We build training equipment for technical colleges and need a mobile robot training cell: a six-axis collaborative arm, a belt conveyor and work places on a cabinet.
Trainees program the arm and also open it up, so we build the arm ourselves.

1. Volume: 40 cells a year.
2. The arm carries 6 kg, gripper included, anywhere in its reach, and can hold it there. Every joint turns at 150°/s or more. The arm returns to a taught point within 0.1 mm.
3. With a 150 mm gripper pointing down, it reaches the belt and every place on the tables.
4. The tool flange is ISO 9409-1-50-4-M6. A camera beside it keeps its alignment when its shell is removed.
5. The belt is at least 150 mm wide and 450 mm between rollers, runs at up to 100 mm/s or more, adjustable, and carries 3 kg.
6. There are two raised tables of at least 160 × 190 mm. One has a lift-off tray for six blocks of 22 × 42 mm.
7. An overhead camera of 1 kg can be hung at least 600 mm above the belt.
8. With the arm folded, the cell rolls through a doorway of 1,000 × 2,000 mm, then stands level on uneven floors. Its mass is 250 kg at most.
9. The deck's edge sags less than 1 mm when someone leans on it with 800 N.
10. It runs from a 230 V, 10 A socket. All mains parts are locked away.
11. One emergency stop is on the deck, and another can be held outside the arm's sweep. If power fails, the tool drops 30 mm at most.
12. The arm withstands dust and splashes to IP54. Trainees can exchange a joint with hand tools.

Our works does machining, fabrication and assembly. Regular suppliers cover moulding, casting, forging, extrusion, printing, rubber, coating, circuit boards and catalogue drives.

The designer's answer:

**What the arm has to hold**

The worst pose is the arm stretched level. The payload's centre, 75 mm beyond the flange, is then up to 0.86 m from the shoulder axis: 6 × 9.81 × 0.86 = 51 N m. Everything beyond the shoulder weighs an estimated 16.5 kg, centred near 0.38 m, which adds 61 N m. The shoulder therefore needs about 112 N m, the elbow about 54 N m and the first wrist joint about 18 N m.

**Where things stand on the deck**

An arm in the middle of the deck would reach every corner, but it would split the work area. I put it near the rear edge, with the belt along the left side and both tables at the front. Links of 329 and 311.5 mm, plus 106 mm at the wrist, give 746 mm of reach.

**Two joint sizes**

One joint size for all six axes would mean one set of spares. However, the large reducer and motor weigh 1.47 kg more than the small ones. Three of them at the wrist would add about 29 N m at the shoulder. I use three large modules (118 mm across) and three small ones (88 mm).

A planetary gearbox with 3 arcminutes of backlash would lose 0.65 mm at 0.75 m, against the 0.1 mm asked for. Strain wave units at 100 to 1 avoid that backlash.

| | Large | Small |
|---|---|---|
| Reducer, rated / peak | 67 / 157 N m | 24 / 54 N m |
| Motor, lasting | 1.4 N m | 0.5 N m |
| Joint speed | 180°/s (3,000 rpm at the motor) | 225°/s (3,750 rpm) |

The motors aren't the limit: 1.4 × 100 is 140 N m before losses. The reducer's rating is. A larger reducer would outgrow the 118 mm housing and add weight, so the arm as drawn has a shortfall in the outer part of the reach. The crossed roller bearing inside each reducer carries the link, so no second output bearing is needed.

**Stopping without power**

A permanent-magnet brake on each shaft would be simple but long. Instead, a sprung pin drops into a four-tooth ratchet when its solenoid loses power. A rigid ratchet would shock the gears, so it carries friction rings and slips between two steel plates: 2 faces × 0.3 × 180 N × 16.2 mm = 1.75 N m, or 175 N m at a large joint. The small joints have half of that.

If the pin lands on a tooth, the ratchet can turn up to 90° before the next one stops it, which is 0.9° at the joint. Over the shoulder, elbow and first wrist joint, that free travel lowers the tool flange by up to 22 mm, and the tip of a 150 mm gripper by up to 28 mm.

**Joining the arm so that trainees can part it**

Between a large output flange and its housing there is a gap of only 5.3 mm. An M5 × 20 bolt can't be put in there. Clamp bands would fit, but they would stand proud of the arm. I use keyholes: eight bolts are run into the seat first, and the flange passes over their heads and twists 13° home against a dowel. A keeper screw then shuts the dowel's slot. A spanner reaches the heads through the gap, which a rubber band covers afterwards.

**Housings and links**

At 120 large housings a year, a pressure die would be hard to justify. Milling from solid would start from a 5.6 kg block for a shell with 4 mm walls. Housings, elbow and both links are sand-cast in A356 and machined mainly where they mate. The links' skins are turned as well, down to a 2.6 mm wall. Output flanges are turned from 7075 because the bolt washers press hard beside the keyholes. Covers are printed in PA12 and sealed with O-rings.

**Wires through the axes**

Every joint is hollow. A cable tube turns with the output and keeps the wires off the motor shaft. Wires lie loose, without a jacket, so that each twists about its own small diameter. They are tied on the axis under each cover.

The worst twist is at the last joint: 270° over 135 mm, or 2,000° per metre. That is exactly what the bus pairs are rated for. A 5 A fuse at the elbow lets thinner wire run on to the wrist.

**Camera at the tool**

A plastic shell that carried the camera would lose the alignment whenever it was taken off. One milled aluminium bracket runs from end module to camera, with two dowels at each end. The shell only hangs on it.

**Cabinet and deck**

Slotted aluminium profile would bolt together without welding. However, a 40 mm profile is about nine times less stiff than 60 × 60 × 3 steel tube, and would sag nearly 2 mm under the 800 N lean. The welded tube gives 800 × 980³ / (48 × 210,000 × 360,000) = 0.2 mm.

The deck is 10 mm aluminium plate, 24 kg. In steel it would weigh 70 kg and take the cell past 250 kg.

The arm's base bolts don't all fall over frame tubes. A 12 mm steel adapter therefore carries the load to four M10 bolts, which pass through sleeves in the tubes. Levelling feet screw into 15 mm corner plates. Raising them 25 mm sets the cell on its castors.

Screws alone would let anyone with a hex key open the rear panel, so a cam lock at each side turns a tongue behind the corner post. The deck's 96 mm cable opening would let a hand in. A split 6 mm plate covers it, screwed on from inside, and its 20 mm hole leaves at most 11 mm beside the 9 mm cable.

**Belt, tables and post**

A 24 V worm gearmotor sits directly on the drive roller's shaft. A chain would need its own guard. At 50 rpm the 50 mm roller moves the belt at about 135 mm/s. Friction under 3 kg is about 12 N, and 4 N m at the roller gives over 150 N. Tapered roller ends keep the belt centred.

Table legs and camera post are 40 mm slotted profile, so trainees can add equipment.

**Bought parts**

Reducers, motors, bearings, solenoids, control box, safety relay, gearmotor, belt, castors and feet are catalogue items.

**Assembly and service**

Each joint is built and set on the bench. The arm then goes together from the base outward, and each harness is threaded before the next link goes on. The frame is welded, drilled through its own deck and coated. Electrics, deck and equipment follow. Once the arm stands, the split plate is closed round its cable, and the rear panel goes on last. For service, that panel lifts off two studs once its two locks are open and its six screws are out.

**Check against the brief**

1. 40 a year: suits patterns, bar, sheet and printing; not costed.
2. 6 kg everywhere: missed in the outer part of the reach. At full stretch, about 112 N m is above the shoulder's rated 67 N m and below its 157 N m peak, so the arm may pass through that pose, with 45 N m left for acceleration, but not hold it. With the arm straight but inclined, it can hold 6 kg out to about 0.86 × 67 / 112 = 0.5 m from the shoulder. Speed: met, 180°/s at the slowest joint. Repeatability: to be tested.
3. Reach: missed at one nest and at the belt's front end. The tray's outermost nest is 710 mm from the arm's axis, and a 150 mm gripper reaches about 692 mm there; one of 100 mm gets to it. The other five nests are within 665 mm. A block on the plain table is at most 680 mm out, within reach. On the belt's centre line, the last 30 mm before the front roller are out of reach, and on its outer edge about the last 130 mm.
4. Flange: met, four M6 on a 50 mm circle, 31.5 mm recess. Camera alignment: met, its dowelled bracket stays when the shell comes off.
5. Belt: met, 170 mm wide, 535 mm between the rollers' axes (485 mm clear), about 135 mm/s, adjustable; 3 kg takes 12 N of over 150 N.
6. Tables: met, 182 × 220 mm, with six nests.
7. Overhead camera: met, the boom is 740 mm above the belt, and 1 kg at its end bends the post by about 0.1 mm.
8. Doorway: met, 866 mm wide over the hand control's stop button and 1,721 mm high. Mass: about 220 kg by estimate, to be weighed. Levelling: met, each foot screws out 17 mm further or in by up to 25 mm.
9. Deck edge: met, 0.2 mm.
10. Supply: met, 300 W, with peaks of 48 × 20 + 24 × 5 = 1,080 W before losses, against 2,300 W. Locking: met. The door has one cam lock and the rear panel two, and the plate on the deck's cable opening only comes off from inside.
11. Stops: met, one is on the deck, and the hand control's 3 m lead outreaches the arm's sweep of about 0.94 m. Drop: missed at full stretch. Free travel takes up to 28 mm. The shoulder's brake then slips by up to 0.9 × 112 / (175 − 112) = 1.6° before gear friction is counted, which is about 26 mm more at the gripper's tip.
12. IP54: to be tested, but the 0.3 mm running gap at each joint first needs a lip seal. Joint exchange: met with spanner and keys. Collaborative use: not shown; contact forces have to be worked out to ISO/TS 15066, and safety-rated force limits added.

Weak spots still open:
- The brakes' slip torque, up to 200 N m in the large joints and 100 N m in the small, is above the reducers' peak in both sizes. The motors must make normal stops, and the pin only serves when power is lost. An emergency stop cuts power too, so weaker springs must bring the slip below those peaks, except at the shoulder, whose new reducer will bear more.
- Joint limits are in software alone. Each joint needs a mechanical stop.
- A joint moved by hand without power needs its pose confirmed before it starts.
- Bolt washers press at about 230 MPa on the cast upper arm, and may settle, so the bolts' torque has to be rechecked before their thread lock sets. Against later settling, a stronger alloy or less preload has to be worked out.

**Still to be changed**

The model below has none of these changes yet, and all four hold up its release:
1. Shoulder: fit the next catalogue size of reducer, rated 137 N m, in a larger housing, since the 112 N m rests on an estimated weight. Its motor has to be checked too, as losses may leave less than 112 of the 140 N m.
2. Brakes: fit weaker springs, except at the shoulder. Give the ratchets more teeth, which shortens the free travel and the slip after it, and have the driver boards short the motor windings when the 48 V fails, or the pin may skip over the teeth of a fast joint. The number of teeth has to be worked out for a 30 mm drop, and the pin tested at full speed.
3. Belt and tables: move them toward the arm until a 150 mm gripper reaches every nest and the whole belt. Their places have to be worked out with the new shoulder, and as the deck is short of room, the front roller also comes back about 25 mm, which leaves 460 mm clear.
4. Joints: add a lip seal and a mechanical stop to each, and safety-rated force limits to the arm's control.

design.py (build123d, millimetres) builds the pieces and their assembly, and ends with product, the parts list, where each made piece names the folder of its shop programs. Its other words: bodies: what moves as one, the first standing still; joins: how the copies of a body hold; joints: a tree, each at 0 in the pose drawn; couples: gears, screws, belts and cables; order: each copy with the way it comes from, and how far; show: about six seconds of the product at work; yearly: how many are made in a year; spec: the ratings, loads, sizes and flows of such a product; drives: what moves each axis; tools: tool points with their payload; harnesses: wires and cables with their ends, holds and runs, cut to length; tolerances: datums, sizes and fits that matter, by piece. Part 1 of 5:

FILE: design.py
"""Cobot training cell: a six-axis arm, a belt conveyor and work fixtures on a mobile cabinet."""
import math
from collections import defaultdict
from dataclasses import dataclass
from functools import cache

from build123d import *


UP, DOWN = (Align.CENTER, Align.CENTER, Align.MIN), (Align.CENTER, Align.CENTER, Align.MAX)
OUTWARD = (Align.MIN, Align.CENTER, Align.MIN)
CUT = Mode.SUBTRACT
PITCH = {2.5: 0.45, 3: 0.5, 4: 0.7, 5: 0.8, 6: 1, 7: 0.75, 8: 1.25, 10: 1.5, 16: 2}
CLEAR = {3: 3.4, 4: 4.5, 5: 5.5, 6: 6.6, 8: 9, 10: 11}
SLIP, PRESS, SEAT, BOND = 0.04, 0.04, 0.016, 0.06  # on the diameter: play of a pilot, interference of a hub and of a bearing, glue line
CLOSE, FLOAT = 0.02, 0.03  # play of the pilots that line the motor shaft up, and of a bearing ring that floats
EDGE_BREAK = 0.3  # taken off the cut edges of plates and sheets that a hand meets; they are drawn square


# ---------------------------------------------------------------- sizes of the arm
@dataclass(frozen=True)
class Joint:
    """A joint module. z runs along its axis toward the cover, x along its branch."""
    size: str
    r: float  # barrel and branch
    blend: float  # radius between the two
    face: float  # the branch's face
    out: float  # the output flange's face
    top: float  # the cover's seam
    cap: float  # the cover's top
    stripe: tuple  # lower and upper edge of the slanting band at the back, the side and the branch
    flange: float  # thickness of a bolted flange
    band: float  # width of the seam band
    bolt: tuple  # flange bolts
    bolt_r: float
    neck_r: float  # inside the bolt heads
    pilot_r: float
    recess: float  # depth of the branch's recess
    window: tuple  # cable way from the branch: width, upper edge, floor
    gear_r: float  # strain wave unit
    gear_z: tuple  # its output face, its ring's two faces, its input shaft's end
    gear_screw: tuple
    gear_screw_r: float
    relief: tuple  # holes between these screws: circle, diameter, depth
    branch_relief: tuple  # the same in the branch's face
    dish: float  # depth of the output flange's hollow
    output_r: float
    output_screw: tuple
    output_screw_r: float
    input_r: tuple  # bore and outside of its input shaft
    stator_r: tuple  # frameless motor
    stack_z: tuple
    overhang: float  # end windings
    amps: float  # the winding's lasting current
    rotor_r: float  # the rotor's bore
    tube_r: float  # cable tube
    deck: float  # seat of the bearing plate
    mouth_r: float  # bore under the cover
    post_r: float  # circle of the boards' standoffs
    flat: float  # where plate and boards are cut back for the cables
    reach: float  # of the cable bridge
    cover_angles: tuple

    @property
    def shoulder(self):
        return self.out + self.flange + BAND_GAP + self.band

    @property
    def end(self):
        return self.shoulder - BAND_SEAT

    @property
    def lip_r(self):
        return self.stator_r[1] - 1.4

    @property
    def board_r(self):
        return self.mouth_r - 0.5

    @property
    def cover_screw_r(self):
        return self.mouth_r + 3.2


LARGE = Joint("Large", r=59, blend=8, face=68.5, out=-78.5, top=71, cap=78.5, stripe=((1, 39, 62.5), (22, 46.5, 66)),
              flange=7.5, band=7, bolt=(5, 20), bolt_r=52, neck_r=46, pilot_r=42, recess=9, window=(36, 36, 35),
              gear_r=55, gear_z=(-68, -62, -30, -13), gear_screw=(4, 40), gear_screw_r=51, relief=(49.5, 10, 22), branch_relief=(50.5, 11, 29),
              dish=6, output_r=45, output_screw=(4, 16), output_screw_r=36.5, input_r=(14.5, 19),
              stator_r=(31.5, 42.5), stack_z=(-20.5, -7.5), overhang=5.5, amps=10, rotor_r=25.5, tube_r=9.5,
              deck=4, mouth_r=51, post_r=46.5, flat=43, reach=43, cover_angles=(45, 135, 225, 315))
SMALL = Joint("Small", r=44, blend=4, face=48.5, out=-57.5, top=52, cap=59.5, stripe=((0, 27, 45.5), (14, 32, 47.5)),
              flange=4.5, band=5.5, bolt=(3, 12), bolt_r=38, neck_r=33.5, pilot_r=32, recess=5.5, window=(30, 27, 23),
              gear_r=40, gear_z=(-50.5, -46, -22, -8), gear_screw=(3, 30), gear_screw_r=37, relief=(35.8, 8, 10), branch_relief=(37.5, 7, 20),
              dish=4, output_r=32, output_screw=(3, 12), output_screw_r=27, input_r=(9.5, 12.5),
              stator_r=(21.5, 30), stack_z=(-16, -6), overhang=4.5, amps=4.5, rotor_r=16.5, tube_r=8.5,
              deck=1, mouth_r=37, post_r=32.7, flat=30.5, reach=28.5, cover_angles=(60, 180, 300))

SHOULDER_HEIGHT, UPPER_ARM, FOREARM, TOOL_REACH = 145.2, 329, 311.5, 113.2
POSE = (-30.7, 55.4, -115.5, -60.1, -87.6, 0)  # from the arm standing upright and facing the front
LIMITS = (270, 180, 155, 180, 180, 270)
RATIO = 100
BOLT_ANGLES = (30, 60, 120, 150, 210, 240, 300, 330)
RELIEF_ANGLES = (75, 90, 105, 255, 270, 285)
BOLT_WASHERS, KEYHOLE_TURN = {3: (7, 0.5), 5: (10, 1)}, 13  # on the flanges' bolts; the twist that hooks a flange under them
KEEPER = (3, 6)  # the set screw that shuts the dowel's slot
GEAR_SCREWS = 12  # in the ring, and as many in the output
POST_ANGLES = (50, 125, 235, 310)
PILOT, DOWEL, DOWEL_LENGTH = 2.5, 3, 8
BAND_T, BAND_WALL, BAND_GAP, BAND_SEAT = 1.5, 2.2, 0.3, 2
CAST_WALL, STRIPE_HEIGHT = 4, 0.5
LINK_WALL = 2.6  # after the skin is turned
PRY_NOTCH = (3, 8, 1.2)  # depth, width, height

# Brake, encoders and boards, alike in both modules; heights above the bearing plate's seat
# The ratchet slips between two steel plates that the shaft's flats drive. The hub is the nut that sets their disc springs:
# 2 faces x 0.3 x 180 N x 16.2 mm = 1.75 N m in the large module, 175 N m at the joint, and half of that in the small.
# It is then turned on to the next notch in the shaft's end, which adds 15% at most.
PLATE_T, TAIL_BEARING, TUBE_BEARING = 5, (25, 37, 7), (15, 21, 4)
BRAKE_Z, SHIM_T, BRAKE_PLATE_T, FRICTION_T, RATCHET_T, SPRING_T = 3.5, 0.5, 1.5, 1, 2, 1.5
FRICTION_D, SHAFT_FLATS, FINE_PITCH = (26, 38), 23.6, 0.75
DISC_D, DISC_T, DISC_H = (25.5, 39.6), 0.5, 1.2
RATCHET_Z = BRAKE_Z + SHIM_T + BRAKE_PLATE_T + FRICTION_T
HUB_Z = RATCHET_Z + RATCHET_T + FRICTION_T + BRAKE_PLATE_T + SPRING_T
HUB_T, HUB_R, HUB_FLATS = 5, 20, 38
HUB_SCREW, HUB_SCREW_SEAT, HUB_GROOVE = (2.5, 6), 17, 6  # its head seats on the hub; its tip stands free in a notch
SHAFT_END, NOTCHES, NOTCH_W, NOTCH_DEPTH = 17, 6, 2.6, 3.8
TUBE_BEARING_Z, TUBE_MOUTH = 9, 12
CARRIER_D, CARRIER_TOP, OUTPUT_RING_R, OUTPUT_RING_T = 19, 26, 14, 2.2
CARRIER_SCREW, CARRIER_SCREW_Z, CONE_TIP, DIMPLE = (2.5, 3), 23, 0.25, (1.5, 2.4)  # its cone sits in a countersunk hole of the cable tube
RING_TOP = HUB_Z + HUB_T + 2.5
MOTOR_SENSOR_R, OUTPUT_SENSOR_R = HUB_R, OUTPUT_RING_R - 0.5  # over the rings' outer edges, where the field turns in the board's plane
RATCHET_ROOT, RATCHET_TIP, RATCHET_TEETH = 24, 29, 4
PIN_R, PIN_STROKE, SOLENOID_D, SOLENOID_L = 27.5, 4, 13, 18
BRACKET_H, BRACKET_SHELF, BRACKET_SCREWS = 10, 5, ((-31.6, -10.4), (-31.6, 10.4))
STANDOFF, BOARD_T, SPACER = 17, 1.6, 6
LOWER_STANDOFF, UPPER_STANDOFF = (STANDOFF, 10, 8), (SPACER, 6, 4.5)  # length, stud, depth of the thread
ENCODER_Z = PLATE_T + STANDOFF
DRIVER_Z = ENCODER_Z + BOARD_T + SPACER
BRIDGE_FOOT, BRIDGE_H, TIE_POST, TOOL_TIE_POST = 2.5, 7, 6, 21
BUS_LINES, CAMERA_LINES = ("TXP", "TXN", "RXP", "RXN"), ("VBUS", "CAM_DM", "CAM_DP", "GND", "GND")

BASE_R, BASE_RIM, BASE_BORE_R = 89, 4, 53
BASE_H = SHOULDER_HEIGHT + LARGE.out
BASE_BOLT_R, BASE_POCKET_R, BASE_FLOOR = 78, 18, 11
BASE_HOLLOWS = ((79, 13), (72, 28), (65, 42))  # radius and depth of each step
BASE_PIN_R, LOCATING_PIN, PIN_HOLE_DEPTH, PIN_SLOT = 64, (6, 16), 7, 2  # one pin stands in a hole, the other in a slot
PIN_SEAT = LOCATING_PIN[0] - 0.02
GLAND_X, GLAND_Z = 68, 23
UPPER_LENGTH, UPPER_WAIST_R = UPPER_ARM - 2 * LARGE.face, 44
ELBOW_REACH, ELBOW_DROP = 65, 52.2
ELBOW_ROWS = ((0, 6, 124, 19), (15, 6.2, 124, 12), (30, 6.6, 121, 6), (45, 7.1, 113.5, 5), (60, 7.6, 104.5, 5),
              (75, 8, 98.5, 9), (90, 8.2, 96.2, 14))  # angle, inner and outer side from the corner, outer wall
FORE_LENGTH, FORE_WAIST_R = FOREARM - ELBOW_REACH - SMALL.face, 34.5

# End module: z from joint 6's flange toward the tool, x toward the camera
END_L, LIGHT_W, LIGHT_R, END_CAP = 43.5, 5, 41.5, 50.5
END_LEDGE, END_WELL_R, END_BORE_R, END_SCREW_R, TOOL_POST_R, TOOL_BOARD_R = 9, 23, 32, 37, 26, 30.5
END_RELIEF, FLANGE_RELIEF = (40, 21, 33), (19, 5)  # radius, from, to; radius, depth
STRIP_R, STRIP_T, STRIP_Z, STRIP_W, STRIP_ARC, STRIP_NOTCH = 40, 1.1, 39.5, 3.5, 310, 6  # status lamps behind the light ring
TOOL_FACE = TOOL_REACH + SMALL.out
TOOL_D, TOOL_PCD, TOOL_RECESS = 63, 50, 31.5  # ISO 9409-1-50-4-M6
BUTTON_ANGLES, BUTTON_Z, BUTTON_SEAT = (-62, 90, 135), 15, 42
NECK_W, NECK_FLOOR, NECK_TOP = 28, 12, END_L - LIGHT_W - 0.2
NECK_X, NECK_WINDOW, NECK_HEADS = (31, 54), (10, 16, 23), 35.2  # the bracket's foot; its cable way: width, height, z; its screws' seat
NECK_SCREWS, NECK_DOWELS = ((38.5, -8.2), (38.5, 8.2)), ((34, -11), (34, 11))
CAMERA_X, CAMERA_SEAM, CAMERA_FRONT, LAMP_T, CAMERA_WALL = 74.5, 42.5, 101, 9, 2.5
CAMERA_REAR = ((-8.5, 64, 81, 22), (-6, 56, 87, 38), (-1.5, 50, 92.5, 49), (5, 46.5, 97.5, 54.5), (13, 45.2, 101, 57), (22, 44.8, 103.2, 57.8),
               (32, 44.6, 104.3, 58), (CAMERA_SEAM, 44.6, 104.6, 58))  # z, underside, top, width
CAMERA_NOSE = ((CAMERA_SEAM, 44.6, 104.6, 58), (70, 45.2, 104, 57), (CAMERA_FRONT, 47, 101.5, 54))
SHELL_SCREWS, CHIN_SCREW = ((53, -20), (53, 20)), (49.5, 0)  # of the camera's cover: into the housing, into the bracket
CAMERA_SCREWS = (*SHELL_SCREWS, CHIN_SCREW)
CAMERA_BOSSES, EXTENDER_MOUNTS = [(x, y) for x in (64, 87) for y in (-19.5, 19.5)], ((-15, 0), (15, 0))
CAMERA_MOUNTS, CAMERA_DOWELS = ((-9, -9), (9, 9)), ((-9, 9), (9, -9))
CAMERA_PLATE_X, CAMERA_PLATE_W = (59, 93), 48
LAMP_SCREWS = ((91, -15), (91, 15), (62, -19), (62, 19))
SOCKET_Z, PAD_Y = (5, 26.5), 29.5
CAMERA_PLATE, LAMP_X, LAMP_SEAL_R, CORD, CORD_GROOVE = 5, CAMERA_X + 2, 18.25, 1.5, 1.2

# ---------------------------------------------------------------- sizes of the cabinet
LENGTH, WIDTH, DECK_Z, DECK_T = 1100, 810, 835, 10
TUBE, TUBE_CORNER = 60, 4
TUBE_WALL = 3
FRAME_LOW, FRAME_TOP = 133, DECK_Z - DECK_T
POST_X, POST_Y = (LENGTH - TUBE) / 2, (WIDTH - TUBE) / 2
BAY_L, BAY_W, BAY_H = LENGTH - 2 * TUBE, WIDTH - 2 * TUBE, FRAME_TOP - FRAME_LOW - 2 * TUBE
BAY_Z = (FRAME_LOW + FRAME_TOP) / 2
CORNERS = ((1, -1), (1, 1), (-1, 1), (-1, -1))
CORNER_PLATE, CORNER_T = 187, 15
CASTOR_INSET, CASTOR_HOLES, CASTOR_H, CASTOR_TRAIL, WHEEL_D, WHEEL_W = 125, 60, 93, 38, 65, 45
CASTOR_TURNS = (215, 305, 30, 130)
FOOT_D, FOOT_H, FOOT_HEX_Z, FOOT_TOP = 60, 30, 41, 150
CROSS_Y = (185, -130)
PANEL_T, PANEL_DEPTH, PANEL_GAP = 1.5, 25, 2
VENT_W = 6  # slots of the rear panel and the motor's hood
HANGER_Z, HANGER_LIFT, HANGER_NECK, PULL_SIZE, PULLS = 250, 9, 2, (90, 30, 18), ((-300, 30), (300, 30))  # the rear panel lifts off two studs
INLET_AT, VENT_AT, BOND_AT = (380, -170), (-250, 150), (380, -80)  # in the rear panel
HAND_AT, HAND_SIZE, HAND_SOCKET_AT = (405, 140), (70, 190, 36), (-150, 190)  # the hand control and its socket on the rear panel
HOOK_AT, HOOK_R, HOOK_DEPTH, HOOK_SCREWS = (0, 170), 40, 40, ((-16, 14), (16, 14))  # its lead hangs here
WASHER_T, NUT_T, LUG_T = 0.7, 5.2, 0.8  # on an earth stud
DOOR_BOND_AT, DECK_BOND_AT = (290, -100), (-290, 110)
RIVET_HOLE, RIVET_SINK, RIVET_THREAD = 9, 10, (-4.7, -11.2)  # M6 rivet nuts in the frame
LUG_W, LUG_PLATE, TAB_HOLE, TAB_Z = 30, 10, 20, (-200, 0, 200)  # lugs on the frame for rear panel, door and backplate
STUD_TAB = (4, 10)  # thickness and hole of the lugs for the plain panels' studs
STAY_Z, DOOR_PLAY, LOCK_FLATS = 570, 0.6, 16
TONGUE_Z = TUBE + DOOR_PLAY
LOCK_IN, HINGE_Z, HINGE_D = 30, (-190, 190), 12
FLOOR_T, FLOOR_SCREWS = 2, [(sx * 425, sy * 232) for sx, sy in CORNERS]
BACKPLATE_X, BACKPLATE_W, BACKPLATE_H, BACKPLATE_SCREWS = -200, 500, 450, (-200, 0, 200)
STAY_SCREWS = [(-y, STAY_Z - FRAME_LOW - FLOOR_T) for y in CROSS_Y]
REAR_SCREWS = [(side * (BAY_L / 2 - TAB_HOLE), z) for side in (1, -1) for z in TAB_Z]
HANGERS = [(side * (BAY_L / 2 - TAB_HOLE), HANGER_Z) for side in (1, -1)]
REAR_LOCKS = [(side * (BAY_L / 2 - PANEL_GAP - LOCK_IN), -100) for side in (1, -1)]
DIN_Z, DIN_L, DIN_SCREWS, EARTH_AT = 470, 440, (-208, 208), (215, 330)
CONTROL_AT, CONTROL_SIZE = (170, 0), (280, 420, 330)
CONTROL_SCREWS = [(sx * 155, sy * 180) for sx, sy in CORNERS]
DECK_SCREWS = [(sx * POST_X, sy * 260) for sx, sy in CORNERS] + [(x, s * POST_Y) for x in (-445, 0, 445) for s in (-1, 1)]
OPENING_AT, OPENING_D = (336, 314), 96
SPARE_THREADS = ((-273, -230), (315, -245), (365, -340))
CABLE_WAY = 20
OPENING_LID, CABLE_EXIT = (124, 6), (-5, -26)  # diameter and thickness of the split plate; the cable's hole, from the opening's middle
OPENING_SCREWS = ((53, 14), (-53, 14), (28, -47), (-28, -47))  # two in each half, clear of the rear rail
ARM_AT = (158, 268)
ADAPTER_SIZE, SLEEVE_D, SLEEVE_BORE = (190, 220, 12), 18, 13  # sleeves and deck leave the bolts 1.5 all round
ADAPTER_BOLTS = [(x, y) for x in (-80, 80) for y in (CROSS_Y[0] - ARM_AT[1], 94)]

# ---------------------------------------------------------------- sizes of the deck's equipment
FRONT = -WIDTH / 2
PROFILE, CAP_T = 40, 4
SLOTS = {40: (4.3, 20, 12.3, 26), 30: (2.2, 16, 9, 20.5)}  # slot 8: lip, room's width, depth; a sunk screw's seat
SLOT_W, CORE_D, CORE_THREAD = 8.2, 6.8, 20
ROW_Y = FRONT + PROFILE / 2
MAST_X, MAST_L, BOOM_L = -316, 806, 295
MAST_FOOT_X, MAST_FOOT_L, MAST_FOOT_HOLES = -471, 300, (40, 260)
SHORT_X, SHORT_L, SHORT_GUSSET_Y = -51, 152, -316
GUSSET, GUSSET_W, GUSSET_T, GUSSET_HOLE = 36, 28, 5, 20
TABLE_X, TABLE_SIZE, LEG_L = (244, 436), (182, 220, 10), 150
TABLE_Y, TABLE_Z = FRONT + TABLE_SIZE[1] / 2, DECK_Z + LEG_L + TABLE_SIZE[2]
LEGS = [(sx * (TABLE_SIZE[0] - PROFILE) / 2, sy * (TABLE_SIZE[1] - PROFILE) / 2) for sx, sy in CORNERS]
TRAY_SIZE, NEST_DEPTH = (174, 214, 8), 3
NESTS = [(x, y) for x in (-55, 57) for y in (-63, 0, 63)]
FILLED_NESTS = (1, 3, 5)
TRAY_PINS, TRAY_PIN_SINK, NEST_LEAD = ((0, -80), (20, 80)), 10, 0.8
BLOCK_SIZE, LOCATOR_SIZE, GRIP_SIZE = (22, 42, 17), (32, 12, 17), (40, 40, 17)
JAW_SEAT = (24, 4)  # in two sides of the grip block: width, depth
LOCATORS, LOCATOR_SCREW = [(sx * 67, sy * 100) for sx, sy in CORNERS], 9
FIXTURE_AT, FIXTURE_SIZE = (203.5, 11), (687, 358, 25)
FIXTURE_SCREWS = [(sx * 330, sy * 76) for sx, sy in CORNERS]
LIMITER_L, LIMITER_HOLE, FIXTURE_SINK, LIMITER_HEAD = 16, 9.5, 14, 1.6  # steel sleeves take the screws' load off the acetal
FIXTURE_PINS = ((0, -140), (300, -140))  # the plate grows with heat from the first
STATION_PITCH = 171
STATIONS = [(216.5 - k * STATION_PITCH, -3.5) for k in range(4)]  # button boxes, from the fixture plate's middle
STATION_NESTS = [(x + 86, -74) for x, _ in STATIONS]
BOX_SIZE, BOX_SCREWS = (70, 75, 51), ((-28, -30), (28, 30))
CRADLE_AT, CRADLE_W, CRADLE_DEPTH, CRADLE_SLOPE, CRADLE_SCREWS = (468, 379), 134, 46, 33, ((-45, 0), (45, 0))

BELT_X, BELT_W, BELT_T, BELT_Z = -357.5, 170, 2, 914  # z of the rollers' axes
ROLLER_D, ROLLER_L, AXLE_D, IDLER_Y, DRIVE_Y = 50, 172, 12, -260, 275
ROLLER_BEARING, SHAFT_D, SHAFT_REACH = (12, 24, 6), 14, 45
JOURNAL_D = AXLE_D + 0.01  # a press fit in the 6901 bearings
GEARBOX_BORE, KEY_SIZE, KEY_SEAT, KEY_WAY = 11, (4, 32), 2.5, 1.8  # 11 H8 with a keyway to DIN 6885
RAIL_T, RAIL_H, RAIL_GAP, RAIL_Y, RAIL_SLOT = 15, 60, 175, (-297, 353), 15
STAND_Y, STAND_W, STAND_T, STAND_TOE, STAND_HOLE = (-144, 152), 32, 4, 33, 23
SLEEPER, SLEEPER_L, SLEEPER_HOLES = 30, 272, (76, 196)
TIE_BAR, TENSION_X, TAKE_UP = (20, 46), 5, (-10, 6)
CROWN, CROWN_L = 0.3, 30  # the rollers' tapered ends track the belt
ARM_T, TORQUE_ARM, TORQUE_EYE_R, TORQUE_SCREWS = 5, 88, 16, ((43, RAIL_SLOT), (43, -RAIL_SLOT))
GEARBOX_W, GEARBOX_SCREW_R, WORM_OFFSET, MOTOR_D = 64, 27.5, 25, 60
MOTOR_X = BELT_X - RAIL_GAP / 2 - RAIL_T - ARM_T - GEARBOX_W / 2
HOOD_X, HOOD_Y, HOOD_W, HOOD_H, HOOD_T = -546, (13, 290), 80, 169, 3
HOOD_GABLE = 22  # the far end's wall, over the gearbox
HOOD_EARS = (22, 40)  # the rear one reaches past the gearbox, for the screwdriver
HOOD_SCREWS = [(HOOD_X + 16, y) for y in (HOOD_Y[0] - HOOD_EARS[0] + 10, HOOD_Y[1] + HOOD_EARS[1] - 10)]
MOTOR_LEAD_AT = (-474, 48)


# ---------------------------------------------------------------- features that many pieces share
def half_section(*corners):
    """A face to revolve about z, through corners (r, z); a third number chamfers the corner, or rounds it if negative."""
    points, rounds = [], []
    for k, (r, z, *edge) in enumerate(corners):
        here = Vector(r, 0, z)
        if edge and edge[0] > 0:
            for other in (corners[k - 1], corners[(k + 1) % len(corners)]):
                points.append(here + (Vector(other[0], 0, other[1]) - here).normalized() * edge[0])
        else:
            points.append(here)
            rounds += [(here, -e) for e in edge]
    face = Face(Wire.make_polygon(points))
    for here, radius in rounds:
        face = face.fillet_2d(radius, [face.vertices().sort_by_distance(here)[0]])
    return face


def ring_section(inner, outer, low, high, edge=0):
    more = (edge,) if edge else ()
    return half_section((inner, low, *more), (outer, low, *more), (outer, high, *more), (inner, high, *more))


def polar(r, angles):
    return [(r * math.cos(math.radians(a)), r * math.sin(math.radians(a))) for a in angles]


def gear_circle(r):
    return polar(r, [(k + 0.5) * 360 / GEAR_SCREWS for k in range(GEAR_SCREWS)])


def tapped_hole(d, depth):
    """A blind thread at each location, with the tap drill's run-out and point."""
    core, floor = round(d - PITCH[d] + 0.01, 1) / 2, -depth - 2 * PITCH[d]
    section = half_section((0, 0), (d / 2, 0), (d / 2, -depth), (core, -depth), (core, floor), (0, floor - core * math.tan(math.radians(20))))
    add(Solid.revolve(section, 360, Axis.Z), mode=CUT)


def blind_hole(d, depth):
    section = half_section((0, 0), (d / 2, 0), (d / 2, -depth), (0, -depth - d / 2 * math.tan(math.radians(31))))
    add(Solid.revolve(section, 360, Axis.Z), mode=CUT)


def sunk_hole(d):
    """A through hole for an ISO 10642 head at each location."""
    CounterSinkHole(CLEAR[d] / 2, 1.12 * d, counter_sink_angle=90)


def bolted_seat(j, place):
    """The threads and the dowel hole that a joint's flange is drawn down on."""
    with Locations(place):
        with Locations(*polar(j.bolt_r, BOLT_ANGLES)):
            tapped_hole(j.bolt[0], j.bolt[1] - j.flange + 1.6 * PITCH[j.bolt[0]])
        with Locations((-j.bolt_r, 0)):
            Cylinder(DOWEL / 2 - 0.01, DOWEL_LENGTH / 2 + 0.5, align=DOWN, mode=CUT)


def keyhole_eye(j):
    return BOLT_WASHERS[j.bolt[0]][0] + 0.5


def twist_slot(j, angle, width, eye=0):
    """The way that a bolt or dowel at this angle takes through a flange while that is twisted home."""
    with BuildSketch() as slot:
        SlotArc(Edge.make_circle(j.bolt_r, start_angle=angle, end_angle=angle + KEYHOLE_TURN), width)
        if eye:
            with Locations(*polar(j.bolt_r, [angle + KEYHOLE_TURN])):
                Circle(eye / 2)
    return slot.sketch


def keyhole(j, angle):
    return twist_slot(j, angle, CLEAR[j.bolt[0]], keyhole_eye(j))


def washer_seat(j, angle):
    return twist_slot(j, angle, keyhole_eye(j) + 0.5)


def dowel_slot(j):
    return twist_slot(j, 180, DOWEL + 0.1)


def keeper_place(j, r):
    """On the keeper screw's axis, which passes just behind the dowel."""
    behind = math.degrees(math.asin(((DOWEL + KEEPER[0]) / 2 + 0.1) / j.bolt_r))
    return Rot(0, 0, 180 + behind) * Pos(r, 0, min(3, j.flange / 2)) * Rot(0, 90, 0)


def twist_cuts(j):
    """What is cut from a bolted flange, whose face is z = 0: keyholes, the dowel's slot and the keeper's thread."""
    with BuildPart() as cuts:
        with BuildSketch():
            add([keyhole(j, angle) for angle in BOLT_ANGLES])
            add(dowel_slot(j))
        extrude(amount=j.flange)
        with Locations(keeper_place(j, j.bolt_r)):
            Cylinder(KEEPER[0] / 2, 10, align=UP)
    return cuts.part


def branch(j):
    return Pos(j.face, 0, 0) * Rot(0, 90, 0)


# ---------------------------------------------------------------- joint modules
def tee(j, low, high, reach, proud=0.0):
    """Barrel and branch of one diameter, flowing into each other."""
    r, bend = j.r + proud, j.r + j.blend
    with BuildPart() as body:
        with BuildSketch(Plane.XY.offset(-bend)):
            Circle(r)
            split(bisect_by=Plane.YZ, keep=Keep.BOTTOM)
        extrude(amount=2 * bend)
        with BuildSketch(Plane.XZ):
            Rectangle(bend, 2 * bend, align=(Align.MIN, Align.CENTER))
            with Locations((bend, bend), (bend, -bend)):
                Circle(bend, mode=CUT)
        extrude(amount=r, both=True)
        for side in (1, -1):
            with BuildSketch(Plane.XY.offset(side * bend)):
                Circle(r)
                split(bisect_by=Plane.YZ, keep=Keep.TOP)
            revolve(axis=Axis((bend, 0, side * bend), (0, -side, 0)), revolution_arc=90)
        for plane, length in ((Plane.XY.offset(bend), high - bend), (Plane.YZ.offset(bend), reach - bend), (Plane.XY.offset(-bend), -10)):
            with BuildSketch(plane):
                Circle(r)
            extrude(amount=length)
        split(bisect_by=Plane.XY.offset(low), keep=Keep.TOP)
    return body.part


def housing_skin(j, stock=0.0):
    """The housing's outside with its raised slanting band; stock lengthens its three ends."""
    with BuildPart() as stripe:
        add(tee(j, j.end, j.top, j.face, STRIPE_HEIGHT))
        with BuildSketch(Plane.XZ):
            with BuildLine():
                edges = [ThreePointArc(*zip((-j.r - 1, 0, j.r + 2.5), heights)) for heights in j.stripe]
                Line(edges[0] @ 0, edges[1] @ 0)
                Line(edges[0] @ 1, edges[1] @ 1)
            make_face()
        extrude(amount=j.r + 1, both=True, mode=Mode.INTERSECT)
    return tee(j, j.end - stock, j.top + stock, j.face + stock) + stripe.part


def housing_room(j):
    """The cored relief round brake and boards."""
    wide = j.r - CAST_WALL
    step = wide - j.mouth_r
    return (j.mouth_r, j.deck + 4), (wide, j.deck + 4 + step), (wide, j.top - 10 - step), (j.mouth_r, j.top - 10)


def housing_window(j):
    (width, upper, floor), lower = j.window, j.stack_z[1] + 0.5
    with BuildSketch(Plane.YZ.offset(floor)) as window:
        with Locations((0, (lower + upper) / 2)):
            RectangleRounded(width, upper - lower, 5.5)
    return window.sketch


@cache
def make_housing(j):
    seat, lip = j.stator_r[1] + BOND / 2, j.stack_z[1]
    with BuildPart() as housing:
        add(housing_skin(j))
        revolve(half_section((0, j.end), (j.gear_r + 0.5, j.end), (j.gear_r, j.end + 0.5), (j.gear_r, j.gear_z[2]), (seat, j.gear_z[2], 0.5),
                             (seat, lip), (j.lip_r, lip), (j.lip_r, j.deck, 0.3), (j.mouth_r, j.deck), *housing_room(j),
                             (j.mouth_r, j.top - 0.7), (j.mouth_r + 0.7, j.top), (0, j.top)), Axis.Z, mode=CUT)
        revolve(ring_section(j.r - BAND_T, j.r + 6, j.end, j.shoulder), Axis.Z, mode=CUT)  # the band's seat
        recess = half_section((0, 0), (j.pilot_r + 0.5, 0), (j.pilot_r, -0.5), (j.pilot_r, -j.recess), (0, -j.recess))
        add(branch(j) * Solid.revolve(recess, 360, Axis.Z), mode=CUT)
        extrude(housing_window(j), amount=j.face, mode=CUT)
        bolted_seat(j, branch(j))
        with Locations(Pos(0, 0, j.gear_z[2]) * Rot(180, 0, 0)), Locations(*gear_circle(j.gear_screw_r)):
            tapped_hole(j.gear_screw[0], 2 * j.gear_screw[0] + 1.2)
        with Locations(Pos(0, 0, j.gear_z[2]) * Rot(180, 0, 0)), Locations(*polar(j.relief[0], range(0, 360, 360 // GEAR_SCREWS))[1:]):
            blind_hole(*j.relief[1:])
        with Locations(branch(j)), Locations(*polar(j.branch_relief[0], RELIEF_ANGLES)):
            blind_hole(*j.branch_relief[1:])
        with Locations((0, 0, j.deck)), Locations(*polar(j.post_r, POST_ANGLES)):
            tapped_hole(3, 6)
        with Locations((0, 0, j.top)), Locations(*polar(j.cover_screw_r, j.cover_angles)):
            tapped_hole(3, 5.5)
    return housing.part


@cache
def make_cover(j):
    spigot, inside, crown = j.mouth_r - 0.15, j.mouth_r - 3, j.cap - j.top
    with BuildPart() as cover:
        revolve(half_section((0, crown - 2), (inside, crown - 2, -1.5), (inside, -5), (spigot, -5, 0.5), (spigot, -3.7), (spigot - 1.05, -3.7),
                             (spigot - 1.05, -1.6), (spigot, -1.6), (spigot, 0), (j.r, 0), (j.r, crown, -5.5), (inside, crown),
                             (inside - 0.4, crown - 0.4), (0, crown - 0.4)), Axis.Z)
        with BuildSketch(Plane.XY.offset(1.5)):  # notches for the screw heads
            for angle in j.cover_angles:
                with Locations(Rot(0, 0, angle) * Pos(j.cover_screw_r + 5, 0)):
                    SlotCenterToCenter(10, 6.6)
        extrude(amount=crown, mode=CUT)
        with Locations(*polar(j.cover_screw_r, j.cover_angles)):
            Hole(CLEAR[3] / 2)
        with PolarLocations(j.r, 2, 90):  # a blade lifts the cover out of its seal here
            Box(*PRY_NOTCH, align=(Align.MAX, Align.CENTER, Align.MIN), mode=CUT)
    return cover.part


@cache
def make_seam_band(j):
    """Drawn as cut; it is stretched into its groove, whose two sides keep it there."""
    with BuildPart() as band:
        revolve(ring_section(j.r - BAND_WALL, j.r, 0, j.band), Axis.Z)
    return band.part


@cache
def make_output_flange(j):
    face, low, rim = j.gear_z[0], j.out - PILOT, j.out + j.flange
    pilot, hub, seat = j.pilot_r - SLIP / 2, j.output_r - 12 - SLIP / 2, j.tube_r - PRESS / 2
    d, floor = j.output_screw[0], low + j.dish
    hollow = j.output_screw_r - 0.75 * d - 3
    with BuildPart() as flange:
        revolve(half_section((j.tube_r - 1.5, floor, 1), (hollow - 1, floor), (hollow, low),
                             (pilot, low, 0.5), (pilot, j.out), (j.r, j.out, 0.4), (j.r, rim, 0.4),
                             (j.output_r, rim), (j.output_r, face, 0.4), (hub, face), (hub, face + 1.5, 0.4), (seat, face + 1.5, 0.5),
                             (seat, floor + 2), (j.tube_r - 1.5, floor + 2)), Axis.Z)
        add(Pos(0, 0, j.out) * twist_cuts(j), mode=CUT)
        with BuildSketch(Plane.XY.offset(rim)):  # sunk washers leave the heads room to stand off
            add([washer_seat(j, angle) for angle in BOLT_ANGLES])
        extrude(amount=-BOLT_WASHERS[j.bolt[0]][1], mode=CUT)
        with Locations(Pos(0, 0, low) * Rot(180, 0, 0)), Locations(*gear_circle(j.output_screw_r)):
            CounterBoreHole(CLEAR[d] / 2, 0.75 * d + 1, d + 0.5)
    return flange.part


def tube_shoulder(j):
    return j.deck + TUBE_BEARING_Z


DIMPLE_PLACE = Pos(TUBE_BEARING[0] / 2, 0, CARRIER_SCREW_Z) * Rot(0, 90, 0)


@cache
def make_cable_tube(j):
    """Pressed into the output flange. Its tail slides into a ball bearing in the motor shaft, and on into the encoder carrier."""
    low, shoulder, end = j.out - PILOT + j.dish + 2, tube_shoulder(j), j.deck + DRIVER_Z
    bore, mouth, journal = j.tube_r - 1.5, TUBE_MOUTH / 2, TUBE_BEARING[0] / 2 - 0.005
    with BuildPart() as tube:
        revolve(half_section((bore, low, 0.3), (j.tube_r, low, 0.4), (j.tube_r, shoulder - 1), (journal + 0.9, shoulder), (journal, shoulder),
                             (journal, end, 0.5), (mouth, end, 0.6), (mouth, shoulder - 4 + (bore - mouth) * math.tan(math.radians(20))),
                             (bore, shoulder - 4)), Axis.Z)
        with Locations(Pos(0, 0, j.deck) * DIMPLE_PLACE):
            CounterSinkHole(DIMPLE[0] / 2, DIMPLE[1] / 2, 3, 90)
    return tube.part


@cache
def make_encoder_carrier():
    """Carries the output encoder's ring. Its bore is a pilot on the cable tube, and its screw's cone clocks it there without play."""
    bore, collar = (TUBE_BEARING[0] + CLOSE) / 2, (CARRIER_D - BOND) / 2
    low, seat, waist = TUBE_BEARING_Z + TUBE_BEARING[2] + 0.5, RING_TOP - OUTPUT_RING_T, TUBE_BEARING[1] / 2 - 0.4
    with BuildPart() as carrier:
        revolve(half_section((bore, low, 0.3), (waist, low, 1), (waist, seat), (collar, seat), (collar, CARRIER_TOP, 0.4), (bore, CARRIER_TOP, 0.3)), Axis.Z)
        with Locations(DIMPLE_PLACE):
            Cylinder(CARRIER_SCREW[0] / 2, 6, mode=CUT)
    return carrier.part


@cache
def make_motor_shaft(j):
    """Its tail has two flats for the brake plates, M25 x 0.75 for the hub, and notches for the hub's screw."""
    low, collar, step = j.stack_z[0] - 4.5, j.stack_z[0] - 2, j.stack_z[1] + 2.5
    seat, bore, tail, inside = j.rotor_r - BOND / 2, j.input_r[1] - PRESS / 2, TAIL_BEARING[0] / 2, (TUBE_BEARING[1] + CLOSE) / 2
    bearing, end = j.deck + BRAKE_Z - TAIL_BEARING[2], j.deck + SHAFT_END
    with BuildPart() as shaft:
        revolve(half_section((bore, low, 0.5), (j.rotor_r + 1.5, low, 0.4), (j.rotor_r + 1.5, collar), (seat, collar), (seat, step, 0.5),
                             (tail + 1.7, step), (tail + 1.7, bearing), (tail + 0.005, bearing), (tail + 0.005, end, 0.5), (inside, end, 0.3),
                             (inside, step - 2.5), (bore - 1.5, step - 2.5), (bore - 1.5, j.gear_z[3]), (bore, j.gear_z[3])), Axis.Z)
        with Locations((0, 0, j.deck + BRAKE_Z)), PolarLocations(SHAFT_FLATS / 2, 2, 90):
            Box(5, 20, SHAFT_END, align=OUTWARD, mode=CUT)
        with Locations((0, 0, end)), PolarLocations(tail, NOTCHES):
            Box(8, NOTCH_W, NOTCH_DEPTH, align=DOWN, mode=CUT)
    return shaft.part


@cache
def make_bearing_plate(j):
    """The tail bearing's outer ring floats in it; the reducer locates the shaft."""
    bore, low, pilot, well = (TAIL_BEARING[1] + FLOAT) / 2, BRAKE_Z - TAIL_BEARING[2], j.lip_r - CLOSE / 2, HUB_R + 1
    with BuildPart() as plate:
        revolve(half_section((bore, low, 0.3), (21, low, 0.3), (21, -1.5), (pilot, -1.5, 0.3), (pilot, 0), (j.board_r, 0, 0.5),
                             (j.board_r, PLATE_T, 0.3), (well, PLATE_T), (well, BRAKE_Z - 0.5), (bore, BRAKE_Z - 0.5, 0.4)), Axis.Z)
        split(bisect_by=Plane.YZ.offset(j.flat), keep=Keep.BOTTOM)
        with Locations(*polar(j.post_r, POST_ANGLES)):
            Hole(CLEAR[3] / 2)
        with Locations(*BRACKET_SCREWS):
            Hole(3 / 2)
    return plate.part


def make_friction_ring():
    return make_ring(FRICTION_D[0] / 2, FRICTION_D[1] / 2, 0, FRICTION_T)


def make_brake_shim():
    return make_ring(TAIL_BEARING[0] / 2 + 0.05, 14.25, 0, SHIM_T)


@cache
def make_brake_plate():
    """The lower one also keeps the bearing's grease off the linings."""
    with BuildPart() as plate:
        with BuildSketch():
            Circle(HUB_R)
        extrude(amount=BRAKE_PLATE_T)
        with BuildSketch():
            Circle(TAIL_BEARING[0] / 2 + 0.1)
            Rectangle(30, SHAFT_FLATS + 0.2, mode=Mode.INTERSECT)
        extrude(amount=BRAKE_PLATE_T, mode=CUT)
    return plate.part


@cache
def make_brake_ratchet():
    with BuildPart() as ratchet:
        with BuildSketch() as star:
            Circle(RATCHET_ROOT)
            with PolarLocations(RATCHET_ROOT, RATCHET_TEETH, 45):
                RectangleRounded(2 * (RATCHET_TIP - RATCHET_ROOT), 7, 1)
            fillet([v for v in star.vertices() if abs(math.hypot(v.X, v.Y) - RATCHET_ROOT) < 0.01 and abs(v.Y) > 1], 1.5)
            Circle(TAIL_BEARING[0] / 2 + 0.15, mode=CUT)
        extrude(amount=RATCHET_T)
    return ratchet.part


HUB_SCREW_PLACE = Pos(HUB_SCREW_SEAT, 0, HUB_T / 2) * Rot(0, 90, 0)


@cache
def make_encoder_hub():
    """The brake's setting nut, M25 x 0.75, with spanner flats and a locking screw; it carries the motor encoder's ring."""
    bore = TAIL_BEARING[0] / 2
    with BuildPart() as hub:
        revolve(half_section((bore, 0), (HUB_R, 0), (HUB_R, HUB_T), (15.97, HUB_T), (15.97, HUB_T + 1.5, 0.3),
                             (14.8, HUB_T + 1.5), (14.8, HUB_T - 0.5), (bore, HUB_T - 0.5)), Axis.Z)
        with Locations((0, 0, HUB_T / 2)), PolarLocations(HUB_FLATS / 2, 2, 90):
            Box(5, 20, HUB_T, align=OUTWARD, mode=CUT)
        with Locations(HUB_SCREW_PLACE):
            Box(2 * HUB_T, HUB_GROOVE, HUB_R, align=UP, mode=CUT)
            Cylinder(HUB_SCREW[0] / 2, HUB_SCREW[1], align=DOWN, mode=CUT)
    return hub.part


@cache
def make_brake_bracket():
    with BuildPart() as bracket:
        with BuildSketch() as plan:
            Circle(SMALL.board_r)
            with Locations((-HUB_R - 1.5, 0)):
                Rectangle(20, 29, align=(Align.MAX, Align.CENTER), mode=Mode.INTERSECT)
            fillet(plan.vertices(), 1.5)
        extrude(amount=BRACKET_H)
        Cylinder(RATCHET_TIP + 1.2, BRACKET_H - BRACKET_SHELF, align=UP, mode=CUT)  # the ratchet's teeth pass here
        with Locations((-PIN_R, 0)):
            Hole(7 / 2)
            Cylinder(8 / 2, BRACKET_H - BRACKET_SHELF, align=UP, mode=CUT)
        with Locations(*BRACKET_SCREWS):
            Hole(CLEAR[3] / 2)
    return bracket.part


@cache
def make_joint_board(j, hole_r):
    """The outline of a driver or encoder board, cut back for the cables and the solenoid."""
    with BuildPart() as board:
        with BuildSketch():
            Circle(j.board_r)
            Circle(hole_r, mode=CUT)
            with Locations((j.flat, 0)):
                Rectangle(20, 80, align=(Align.MIN, Align.CENTER), mode=CUT)
            with Locations((-PIN_R - 5, 0)):
                SlotCenterToCenter(10, SOLENOID_D + 2, mode=CUT)
            with Locations(*polar(j.post_r, POST_ANGLES)):
                Circle(1.6, mode=CUT)
        extrude(amount=BOARD_T)
    return board.part


def make_driver_board(j):
    return make_joint_board(j, j.tube_r + 1)


def driver_plugs(j):
    """Middle and turn of the sockets: power by the axis, bus in, power by the branch, bus out, motor, brake, and the wrists' fused power."""
    if j is LARGE:
        return {"J1": ((-22, 16), 0), "J2": ((-12, -25), 0), "J3": ((19, 14), 0), "J4": ((14, -22), 0), "J5": ((0, 35.2), 180), "J6": ((0, -40), 0),
                "J8": ((19, -11), 0)}
    return {"J1": ((-17.5, 13.2), 0), "J2": ((7.5, -27), 0), "J3": ((12.5, -13.5), 0), "J4": ((-12, -17), 0), "J5": ((0, 29.6), 180), "J6": ((-7, -29), 0)}


def arm_lines(port):
    return [f"{port}_{line}" for line in BUS_LINES]


def make_encoder_board(j):
    return make_joint_board(j, CARRIER_D / 2 + 0.8)


@cache
def make_cable_bridge(post_r, reach, uprights=2, tall=TIE_POST):
    """A bar on two of a board's screws, with an upright for a cable tie beside the axis and another at its reach."""
    feet = polar(post_r, (POST_ANGLES[0], POST_ANGLES[-1]))
    x, y = feet[0]
    with BuildPart() as bridge:
        with BuildSketch(Plane.XY.offset(BRIDGE_H - 3)):
            with Locations((x, 0)):
                Rectangle(5, 2 * y - 7)
            with Locations((3.2, 0)):
                Rectangle(reach - 3.2, 4, align=(Align.MIN, Align.CENTER))
        extrude(amount=3)
        for side in (1, -1):
            with Locations((x, side * (y - 5))):
                Box(5, 3, BRIDGE_H, align=UP)
            with BuildSketch():
                with Locations((x, side * (y - 1.5))):
                    SlotCenterToCenter(3, 6.4, rotation=90)
            extrude(amount=BRIDGE_FOOT)
        with Locations(*[(x, 0, BRIDGE_H) for x in (4.7, reach - 1.5)[:uprights]]):
            Box(3, 4, tall, align=UP)
        with Locations(*feet):
            Hole(CLEAR[3] / 2)
    return bridge.part


@cache
def make_gear_ring(j):
    _, low, high, _ = j.gear_z
    shaft, outer = j.input_r[1] + 0.4, j.gear_r - CLOSE / 2
    with BuildPart() as ring:
        revolve(half_section((j.output_r + 0.4, low), (outer, low, 0.5), (outer, high, 0.8), (shaft, high), (shaft, low + 12.3),
                             (j.output_r + 0.4, low + 12.3)), Axis.Z)
        with Locations(*gear_circle(j.gear_screw_r)):
            Hole(CLEAR[j.gear_screw[0]] / 2, 100)
    return ring.part


@cache
def make_gear_output(j):
    face, high, shaft = j.gear_z[0], j.gear_z[1] + 12, j.input_r[1] + 0.4
    with BuildPart() as output:
        revolve(half_section((j.output_r - 12, face, 0.5), (j.output_r, face, 0.5), (j.output_r, high), (shaft, high), (shaft, face + 2),
                             (j.output_r - 12, face + 2)), Axis.Z)
        with Locations((0, 0, face)), Locations(*gear_circle(j.output_screw_r)):
            Cylinder(j.output_screw[0] / 2, 9, align=UP, mode=CUT)
    return output.part


@cache
def make_ring(inner, outer, low, high, edge=0):
    with BuildPart() as ring:
        revolve(ring_section(inner, outer, low, high, edge), Axis.Z)
    return ring.part


def make_wave_generator(j):
    return make_ring(*j.input_r, j.gear_z[0] + 2.5, j.gear_z[3], 0.5)


@cache
def make_stator(j):
    (inner, outer), (low, high) = j.stator_r, j.stack_z
    with BuildPart() as stator:
        revolve(ring_section(inner + 1.3, outer - 2, low - j.overhang, high + j.overhang, 1.2), Axis.Z)
        with Locations((0, 0, low - j.overhang), (0, 0, high + j.overhang)), PolarLocations((inner + outer) / 2, 18, 10):
            Box(outer - inner, 1, j.overhang, mode=CUT)  # between the coils
        revolve(ring_section(inner, outer, low, high, 0.4), Axis.Z)
    return stator.part


@cache
def make_rotor(j):
    outer = j.stator_r[0] - 0.6
    with BuildPart() as rotor:
        revolve(ring_section(j.rotor_r, outer, j.stack_z[0] - 2, j.stack_z[1] + 2, 0.4), Axis.Z)
        with PolarLocations(outer, 20, 9):
            Box(4, 0.5, 60, mode=CUT)  # between the magnets
    return rotor.part


def make_inner_ring(bore, outside, width):
    return make_ring(bore / 2, bore / 2 + (outside - bore) / 6 - 0.1, 0, width, (outside - bore) / 40)


def make_outer_ring(bore, outside, width):
    return make_ring(bore / 2 + (outside - bore) / 6 + 0.1, outside / 2, 0, width, (outside - bore) / 40)


@cache
def make_disc_spring():
    """1.3 high when free; drawn a little into the plate and the hub that press it."""
    inner, outer = (d / 2 for d in DISC_D)
    with BuildPart() as spring:
        revolve(half_section((inner, 0), (outer, DISC_H - DISC_T), (outer, DISC_H), (inner, DISC_T)), Axis.Z)
    return spring.part


def make_motor_encoder_ring():
    return make_ring(16, HUB_R, HUB_Z + HUB_T, RING_TOP, 0.3)


def make_output_encoder_ring():
    return make_ring(CARRIER_D / 2, OUTPUT_RING_R, RING_TOP - OUTPUT_RING_T, RING_TOP, 0.3)


@cache
def make_solenoid():
    with BuildPart() as coil:
        revolve(half_section((2.05, -BRACKET_SHELF), (3.5, -BRACKET_SHELF), (3.5, 0), (SOLENOID_D / 2, 0), (SOLENOID_D / 2, SOLENOID_L, 0.5),
                             (2.05, SOLENOID_L), (2.05, 14), (3.1, 14), (3.1, 8 - PIN_STROKE), (2.05, 8 - PIN_STROKE)), Axis.Z)
    return coil.part


@cache
def make_brake_pin():
    """Drawn lifted, as under power; its knob frees the joint by hand."""
    tip, knob = -BRACKET_SHELF - 0.2, SOLENOID_L + PIN_STROKE + 0.5
    with BuildPart() as pin:
        revolve(half_section((0, tip), (2, tip, 0.4), (2, 8), (3, 8), (3, 14), (2, 14), (2, knob), (3.5, knob), (3.5, knob + 2, 0.4),
                             (0, knob + 2)), Axis.Z)
    return pin.part


@cache
def make_o_ring(r):
    with BuildPart() as seal:
        Torus(r, CORD / 2)
    return seal.part


def make_cover_seal(j):
    return make_o_ring(j.mouth_r - CORD_GROOVE / 2)

@cache
def make_standoff(length, stud, depth):
    with BuildPart() as standoff:
        with BuildSketch():
            RegularPolygon(5.5 / 2, 6, major_radius=False)
        extrude(amount=length)
        Cylinder(1.5, stud, align=DOWN)
        with Locations((0, 0, length)):
            Hole(1.5, depth)
    return standoff.part


# ---------------------------------------------------------------- base and links
BASE_PINS = polar(BASE_PIN_R, (45, 225))


def pin_seats(hole, slot, play):
    """A hole for one locating pin, and a slot that points to it for the other."""
    along, d = (Vector(slot) - Vector(hole)).normalized(), LOCATING_PIN[0] + play
    with BuildSketch() as seats:
        with Locations(hole):
            Circle(d / 2)
        SlotCenterPoint(slot, Vector(slot) + along * PIN_SLOT / 2, d)
    return seats.sketch


def base_pockets():
    with BuildSketch(Plane.XY.offset(BASE_FLOOR)) as pockets:
        with PolarLocations(BASE_BOLT_R + 10, 4, 45):
            SlotCenterToCenter(20, 2 * BASE_POCKET_R)
        with Locations((GLAND_X, 0)):  # flat for the cable gland
            RectangleRounded(30, 60, 11, align=(Align.MIN, Align.CENTER))
    return pockets.sketch


def base_hollow(r):
    """Three lobes under the skirt, clear of the bolts' pockets and the gland."""
    with BuildSketch() as hollow:
        Circle(r)
        with PolarLocations(BASE_BOLT_R, 4, 45):
            Circle(BASE_POCKET_R + 5, mode=CUT)
        Polygon((0, 0), (BASE_R, -BASE_R), (BASE_R, BASE_R), align=None, mode=CUT)
        Circle(BASE_BORE_R + 3)
        fillet([v for v in hollow.vertices() if math.hypot(v.X, v.Y) > r - 0.01], 8.5)
    return hollow.sketch


@cache
def make_base():
    j, bore = LARGE, LARGE.pilot_r + SLIP
    with BuildPart() as base:
        revolve(half_section((BASE_BORE_R + 1.5, 0), (BASE_R, 0, 0.5), (BASE_R, BASE_RIM), (j.r, BASE_H), (bore, BASE_H, 0.5),
                             (bore, BASE_H - 17), (BASE_BORE_R, BASE_H - 24)), Axis.Z)
        extrude(base_pockets(), amount=BASE_H, mode=CUT)
        for r, depth in BASE_HOLLOWS:
            extrude(base_hollow(r), amount=depth, dir=(0, 0, 1), mode=CUT)
        with PolarLocations(BASE_BOLT_R, 4, 45):
            Hole(CLEAR[10] / 2)
        with Locations(Pos(GLAND_X, 0, GLAND_Z) * Rot(0, 90, 0)):
            Cylinder(16 / 2, 20, align=DOWN, mode=CUT)  # M16 x 1.5
        bolted_seat(j, Pos(0, 0, BASE_H))
        extrude(pin_seats(*BASE_PINS, 0.02), amount=PIN_HOLE_DEPTH, dir=(0, 0, 1), mode=CUT)
    return base.part


def link_side(j, length, waist, wall=0.0):
    """The arc of a waisted link from collar to collar, or a shorter one that lies a wall inside it."""
    collar, fall = j.flange + j.band + 1, j.r - waist
    bend = ((length / 2 - collar) ** 2 + fall ** 2) / (2 * fall)
    start = collar + 2.5 * wall
    r = waist + bend - math.sqrt((bend + wall) ** 2 - (length / 2 - start) ** 2)
    return (r, start), (waist - wall, length / 2), (r, length - start)


@cache
def make_link(j, length, waist):
    bore, groove, pilot = j.pilot_r - 2.5, j.flange + j.band, j.pilot_r - SLIP / 2
    outside, inside = link_side(j, length, waist), link_side(j, length, waist, LINK_WALL)
    end = [inside[0], (bore, groove + 2), (bore, -PILOT), (pilot - 0.5, -PILOT), (pilot, 0.5 - PILOT), (pilot, 0), (j.r - 0.4, 0), (j.r, 0.4),
           (j.r, j.flange), (j.neck_r, j.flange), (j.neck_r, groove - 1.5), (j.r - BAND_T, groove - 1.5), (j.r - BAND_T, groove),
           (j.r, groove), outside[0]]
    with BuildPart() as link:
        with BuildSketch(Plane.XZ):
            with BuildLine():
                Polyline(*end)
                Polyline(*[(r, length - z) for r, z in end])
                ThreePointArc(*outside)
                ThreePointArc(*inside)
            make_face()
        revolve(axis=Axis.Z)
        for place in (Location(), Pos(0, 0, length) * Rot(180, 0, 0)):
            add(place * twist_cuts(j), mode=CUT)
    return link.part


def make_upper_arm():
    return make_link(LARGE, UPPER_LENGTH, UPPER_WAIST_R)


def make_forearm():
    return make_link(SMALL, FORE_LENGTH, FORE_WAIST_R)


ELBOW_SEAT = Pos(ELBOW_REACH, 0, -ELBOW_DROP) * Rot(0, 90, 0) * Rot(0, 0, 180)


def elbow_body(hollow=False):
    """A loft through circles that fan out about the elbow's inner corner; hollow gives the room inside."""
    circles = []
    for angle, inner, outer, wall in ELBOW_ROWS:
        side = (outer - inner) / 2
        if hollow:
            inner, outer, side = 25 - angle / 32, outer - wall, side - wall
        fan = Pos(ELBOW_REACH, 0, 0) * Rot(0, -angle, 0)
        r = (outer - inner) / 2
        ring = Wire([Edge.make_circle(r, start_angle=a, end_angle=a + 90) for a in (0, 90, 180, 270)])
        if hollow:  # oval, so that the side walls are as thin as the outer one
            ring = ring.transform_geometry(Matrix([[1, 0, 0, 0], [0, side / r, 0, 0], [0, 0, 1, 0]]))
        circles.append(fan * Pos(-(inner + outer) / 2, 0, 0) * ring)
    return Solid.make_loft(circles)


@cache
def make_elbow():
    with BuildPart() as elbow:
        add(elbow_body())
        add(elbow_body(hollow=True), mode=CUT)
        for j, place in ((LARGE, Location()), (SMALL, ELBOW_SEAT)):
            recess = half_section((0, 0), (j.pilot_r + 0.5, 0), (j.pilot_r, -0.5), (j.pilot_r, -PILOT - 0.5), (0, -PILOT - 0.5))
            add(place * Solid.revolve(recess, 360, Axis.Z), mode=CUT)
            bolted_seat(j, place)
    return elbow.part


# ---------------------------------------------------------------- end module and camera
def button_place(angle):
    return Rot(0, 0, angle) * Pos(BUTTON_SEAT, 0, BUTTON_Z) * Rot(0, 90, 0)


@cache
def make_end_module():
    j, shoulder = SMALL, END_L - LIGHT_W
    with BuildPart() as body:
        revolve(half_section((j.pilot_r, 0, 0.5), (j.r, 0, 0.4), (j.r, shoulder), (LIGHT_R - 0.1, shoulder), (LIGHT_R - 0.1, STRIP_Z),
                             (STRIP_R, STRIP_Z), (STRIP_R, END_L, 0.4), (END_BORE_R, END_L, 0.5), (END_BORE_R, END_LEDGE), (END_WELL_R, END_LEDGE),
                             (END_WELL_R, PILOT + 0.5), (j.pilot_r, PILOT + 0.5)), Axis.Z)
        revolve(ring_section(END_WELL_R, *END_RELIEF), Axis.Z, mode=CUT)
        with Locations((0, -END_SCREW_R, STRIP_Z)):  # notch for the status lamps' lead
            Box(STRIP_NOTCH, 20, LIGHT_W, align=UP, mode=CUT)
        bolted_seat(j, Rot(180, 0, 0))
        with Locations((26, 0, NECK_FLOOR)):  # slot for the camera's neck
            Box(30, NECK_W + 0.4, END_L, align=(Align.MIN, Align.CENTER, Align.MIN), mode=CUT)
        with Locations((0, 0, NECK_FLOOR)):
            with Locations(*NECK_SCREWS):
                tapped_hole(3, 7.6)
            with Locations(*NECK_DOWELS):
                Cylinder(DOWEL / 2 - 0.01, DOWEL_LENGTH / 2 + 0.5, align=DOWN, mode=CUT)
        with Locations((0, 0, END_L)), PolarLocations(END_SCREW_R, 4, 45):
            tapped_hole(3, 7.5)
        with Locations((-END_SCREW_R, 0, END_L)):
            Cylinder(DOWEL / 2 - 0.01, DOWEL_LENGTH / 2 + 0.5, align=DOWN, mode=CUT)
        with Locations(*polar(TOOL_POST_R, POST_ANGLES)):
            Hole(3 / 2)
        for angle in BUTTON_ANGLES:
            with Locations(button_place(angle)):
                Cylinder(7 / 2, 14, align=DOWN, mode=CUT)
                Cylinder(7, 5, align=UP, mode=CUT)
    return body.part


@cache
def make_status_strip():
    """Stuck round the end module from one side of the camera's neck to the other; its lamps face the light ring."""
    with BuildPart() as strip:
        section = ring_section(STRIP_R, STRIP_R + STRIP_T, STRIP_Z, STRIP_Z + STRIP_W)
        revolve(Rot(0, 0, 180 - STRIP_ARC / 2) * section, Axis.Z, STRIP_ARC)
    return strip.part


def make_light_ring():
    return make_ring(LIGHT_R, SMALL.r, 0, LIGHT_W - 0.1)


@cache
def make_tool_flange():
    spigot = END_BORE_R - SLIP / 2
    with BuildPart() as flange:  # tool face to ISO 9409-1-50-4-M6
        revolve(half_section((0, END_L - 2), (spigot, END_L - 2, 0.5), (spigot, END_L), (SMALL.r, END_L), (SMALL.r, END_CAP, 2.5),
                             (TOOL_D / 2, END_CAP), (TOOL_D / 2, TOOL_FACE, 0.5), (TOOL_RECESS / 2, TOOL_FACE, 0.5),
                             (TOOL_RECESS / 2, TOOL_FACE - 6), (0, TOOL_FACE - 6)), Axis.Z)
        with Locations((0, 0, END_L - 2)):
            Cylinder(*FLANGE_RELIEF, align=UP, mode=CUT)
        with Locations((0, 0, TOOL_FACE)):
            with PolarLocations(TOOL_PCD / 2, 4, 45):
                tapped_hole(6, 9)
            with Locations((TOOL_PCD / 2, 0)):
                Hole(6 / 2, 7)
        with Locations((0, 0, END_CAP)), PolarLocations(END_SCREW_R, 4, 45):
            CounterBoreHole(CLEAR[3] / 2, 3.25, 3.2)
        with Locations(Pos(-END_SCREW_R, 0, END_L) * Rot(180, 0, 0)):  # for the dowel that clocks it
            blind_hole(DOWEL + 0.1, DOWEL_LENGTH / 2 + 0.5)
    return flange.part


def camera_body(rows, wall=0.0):
    """A loft along z through sections that are round on top and squarer below."""
    with BuildPart() as body:
        for z, low, high, width in rows:
            tall, wide = high - low - 2 * wall, width - 2 * wall
            with BuildSketch(Plane.XY.offset(z)) as section:
                with Locations(((low + high) / 2, 0)):
                    Rectangle(tall, wide)
                lower, upper = section.vertices().group_by(Axis.X)
                fillet(upper, 0.42 * min(tall, wide))
                fillet(section.vertices().group_by(Axis.X)[0], 0.25 * min(tall, wide))
        loft()
    return body.part
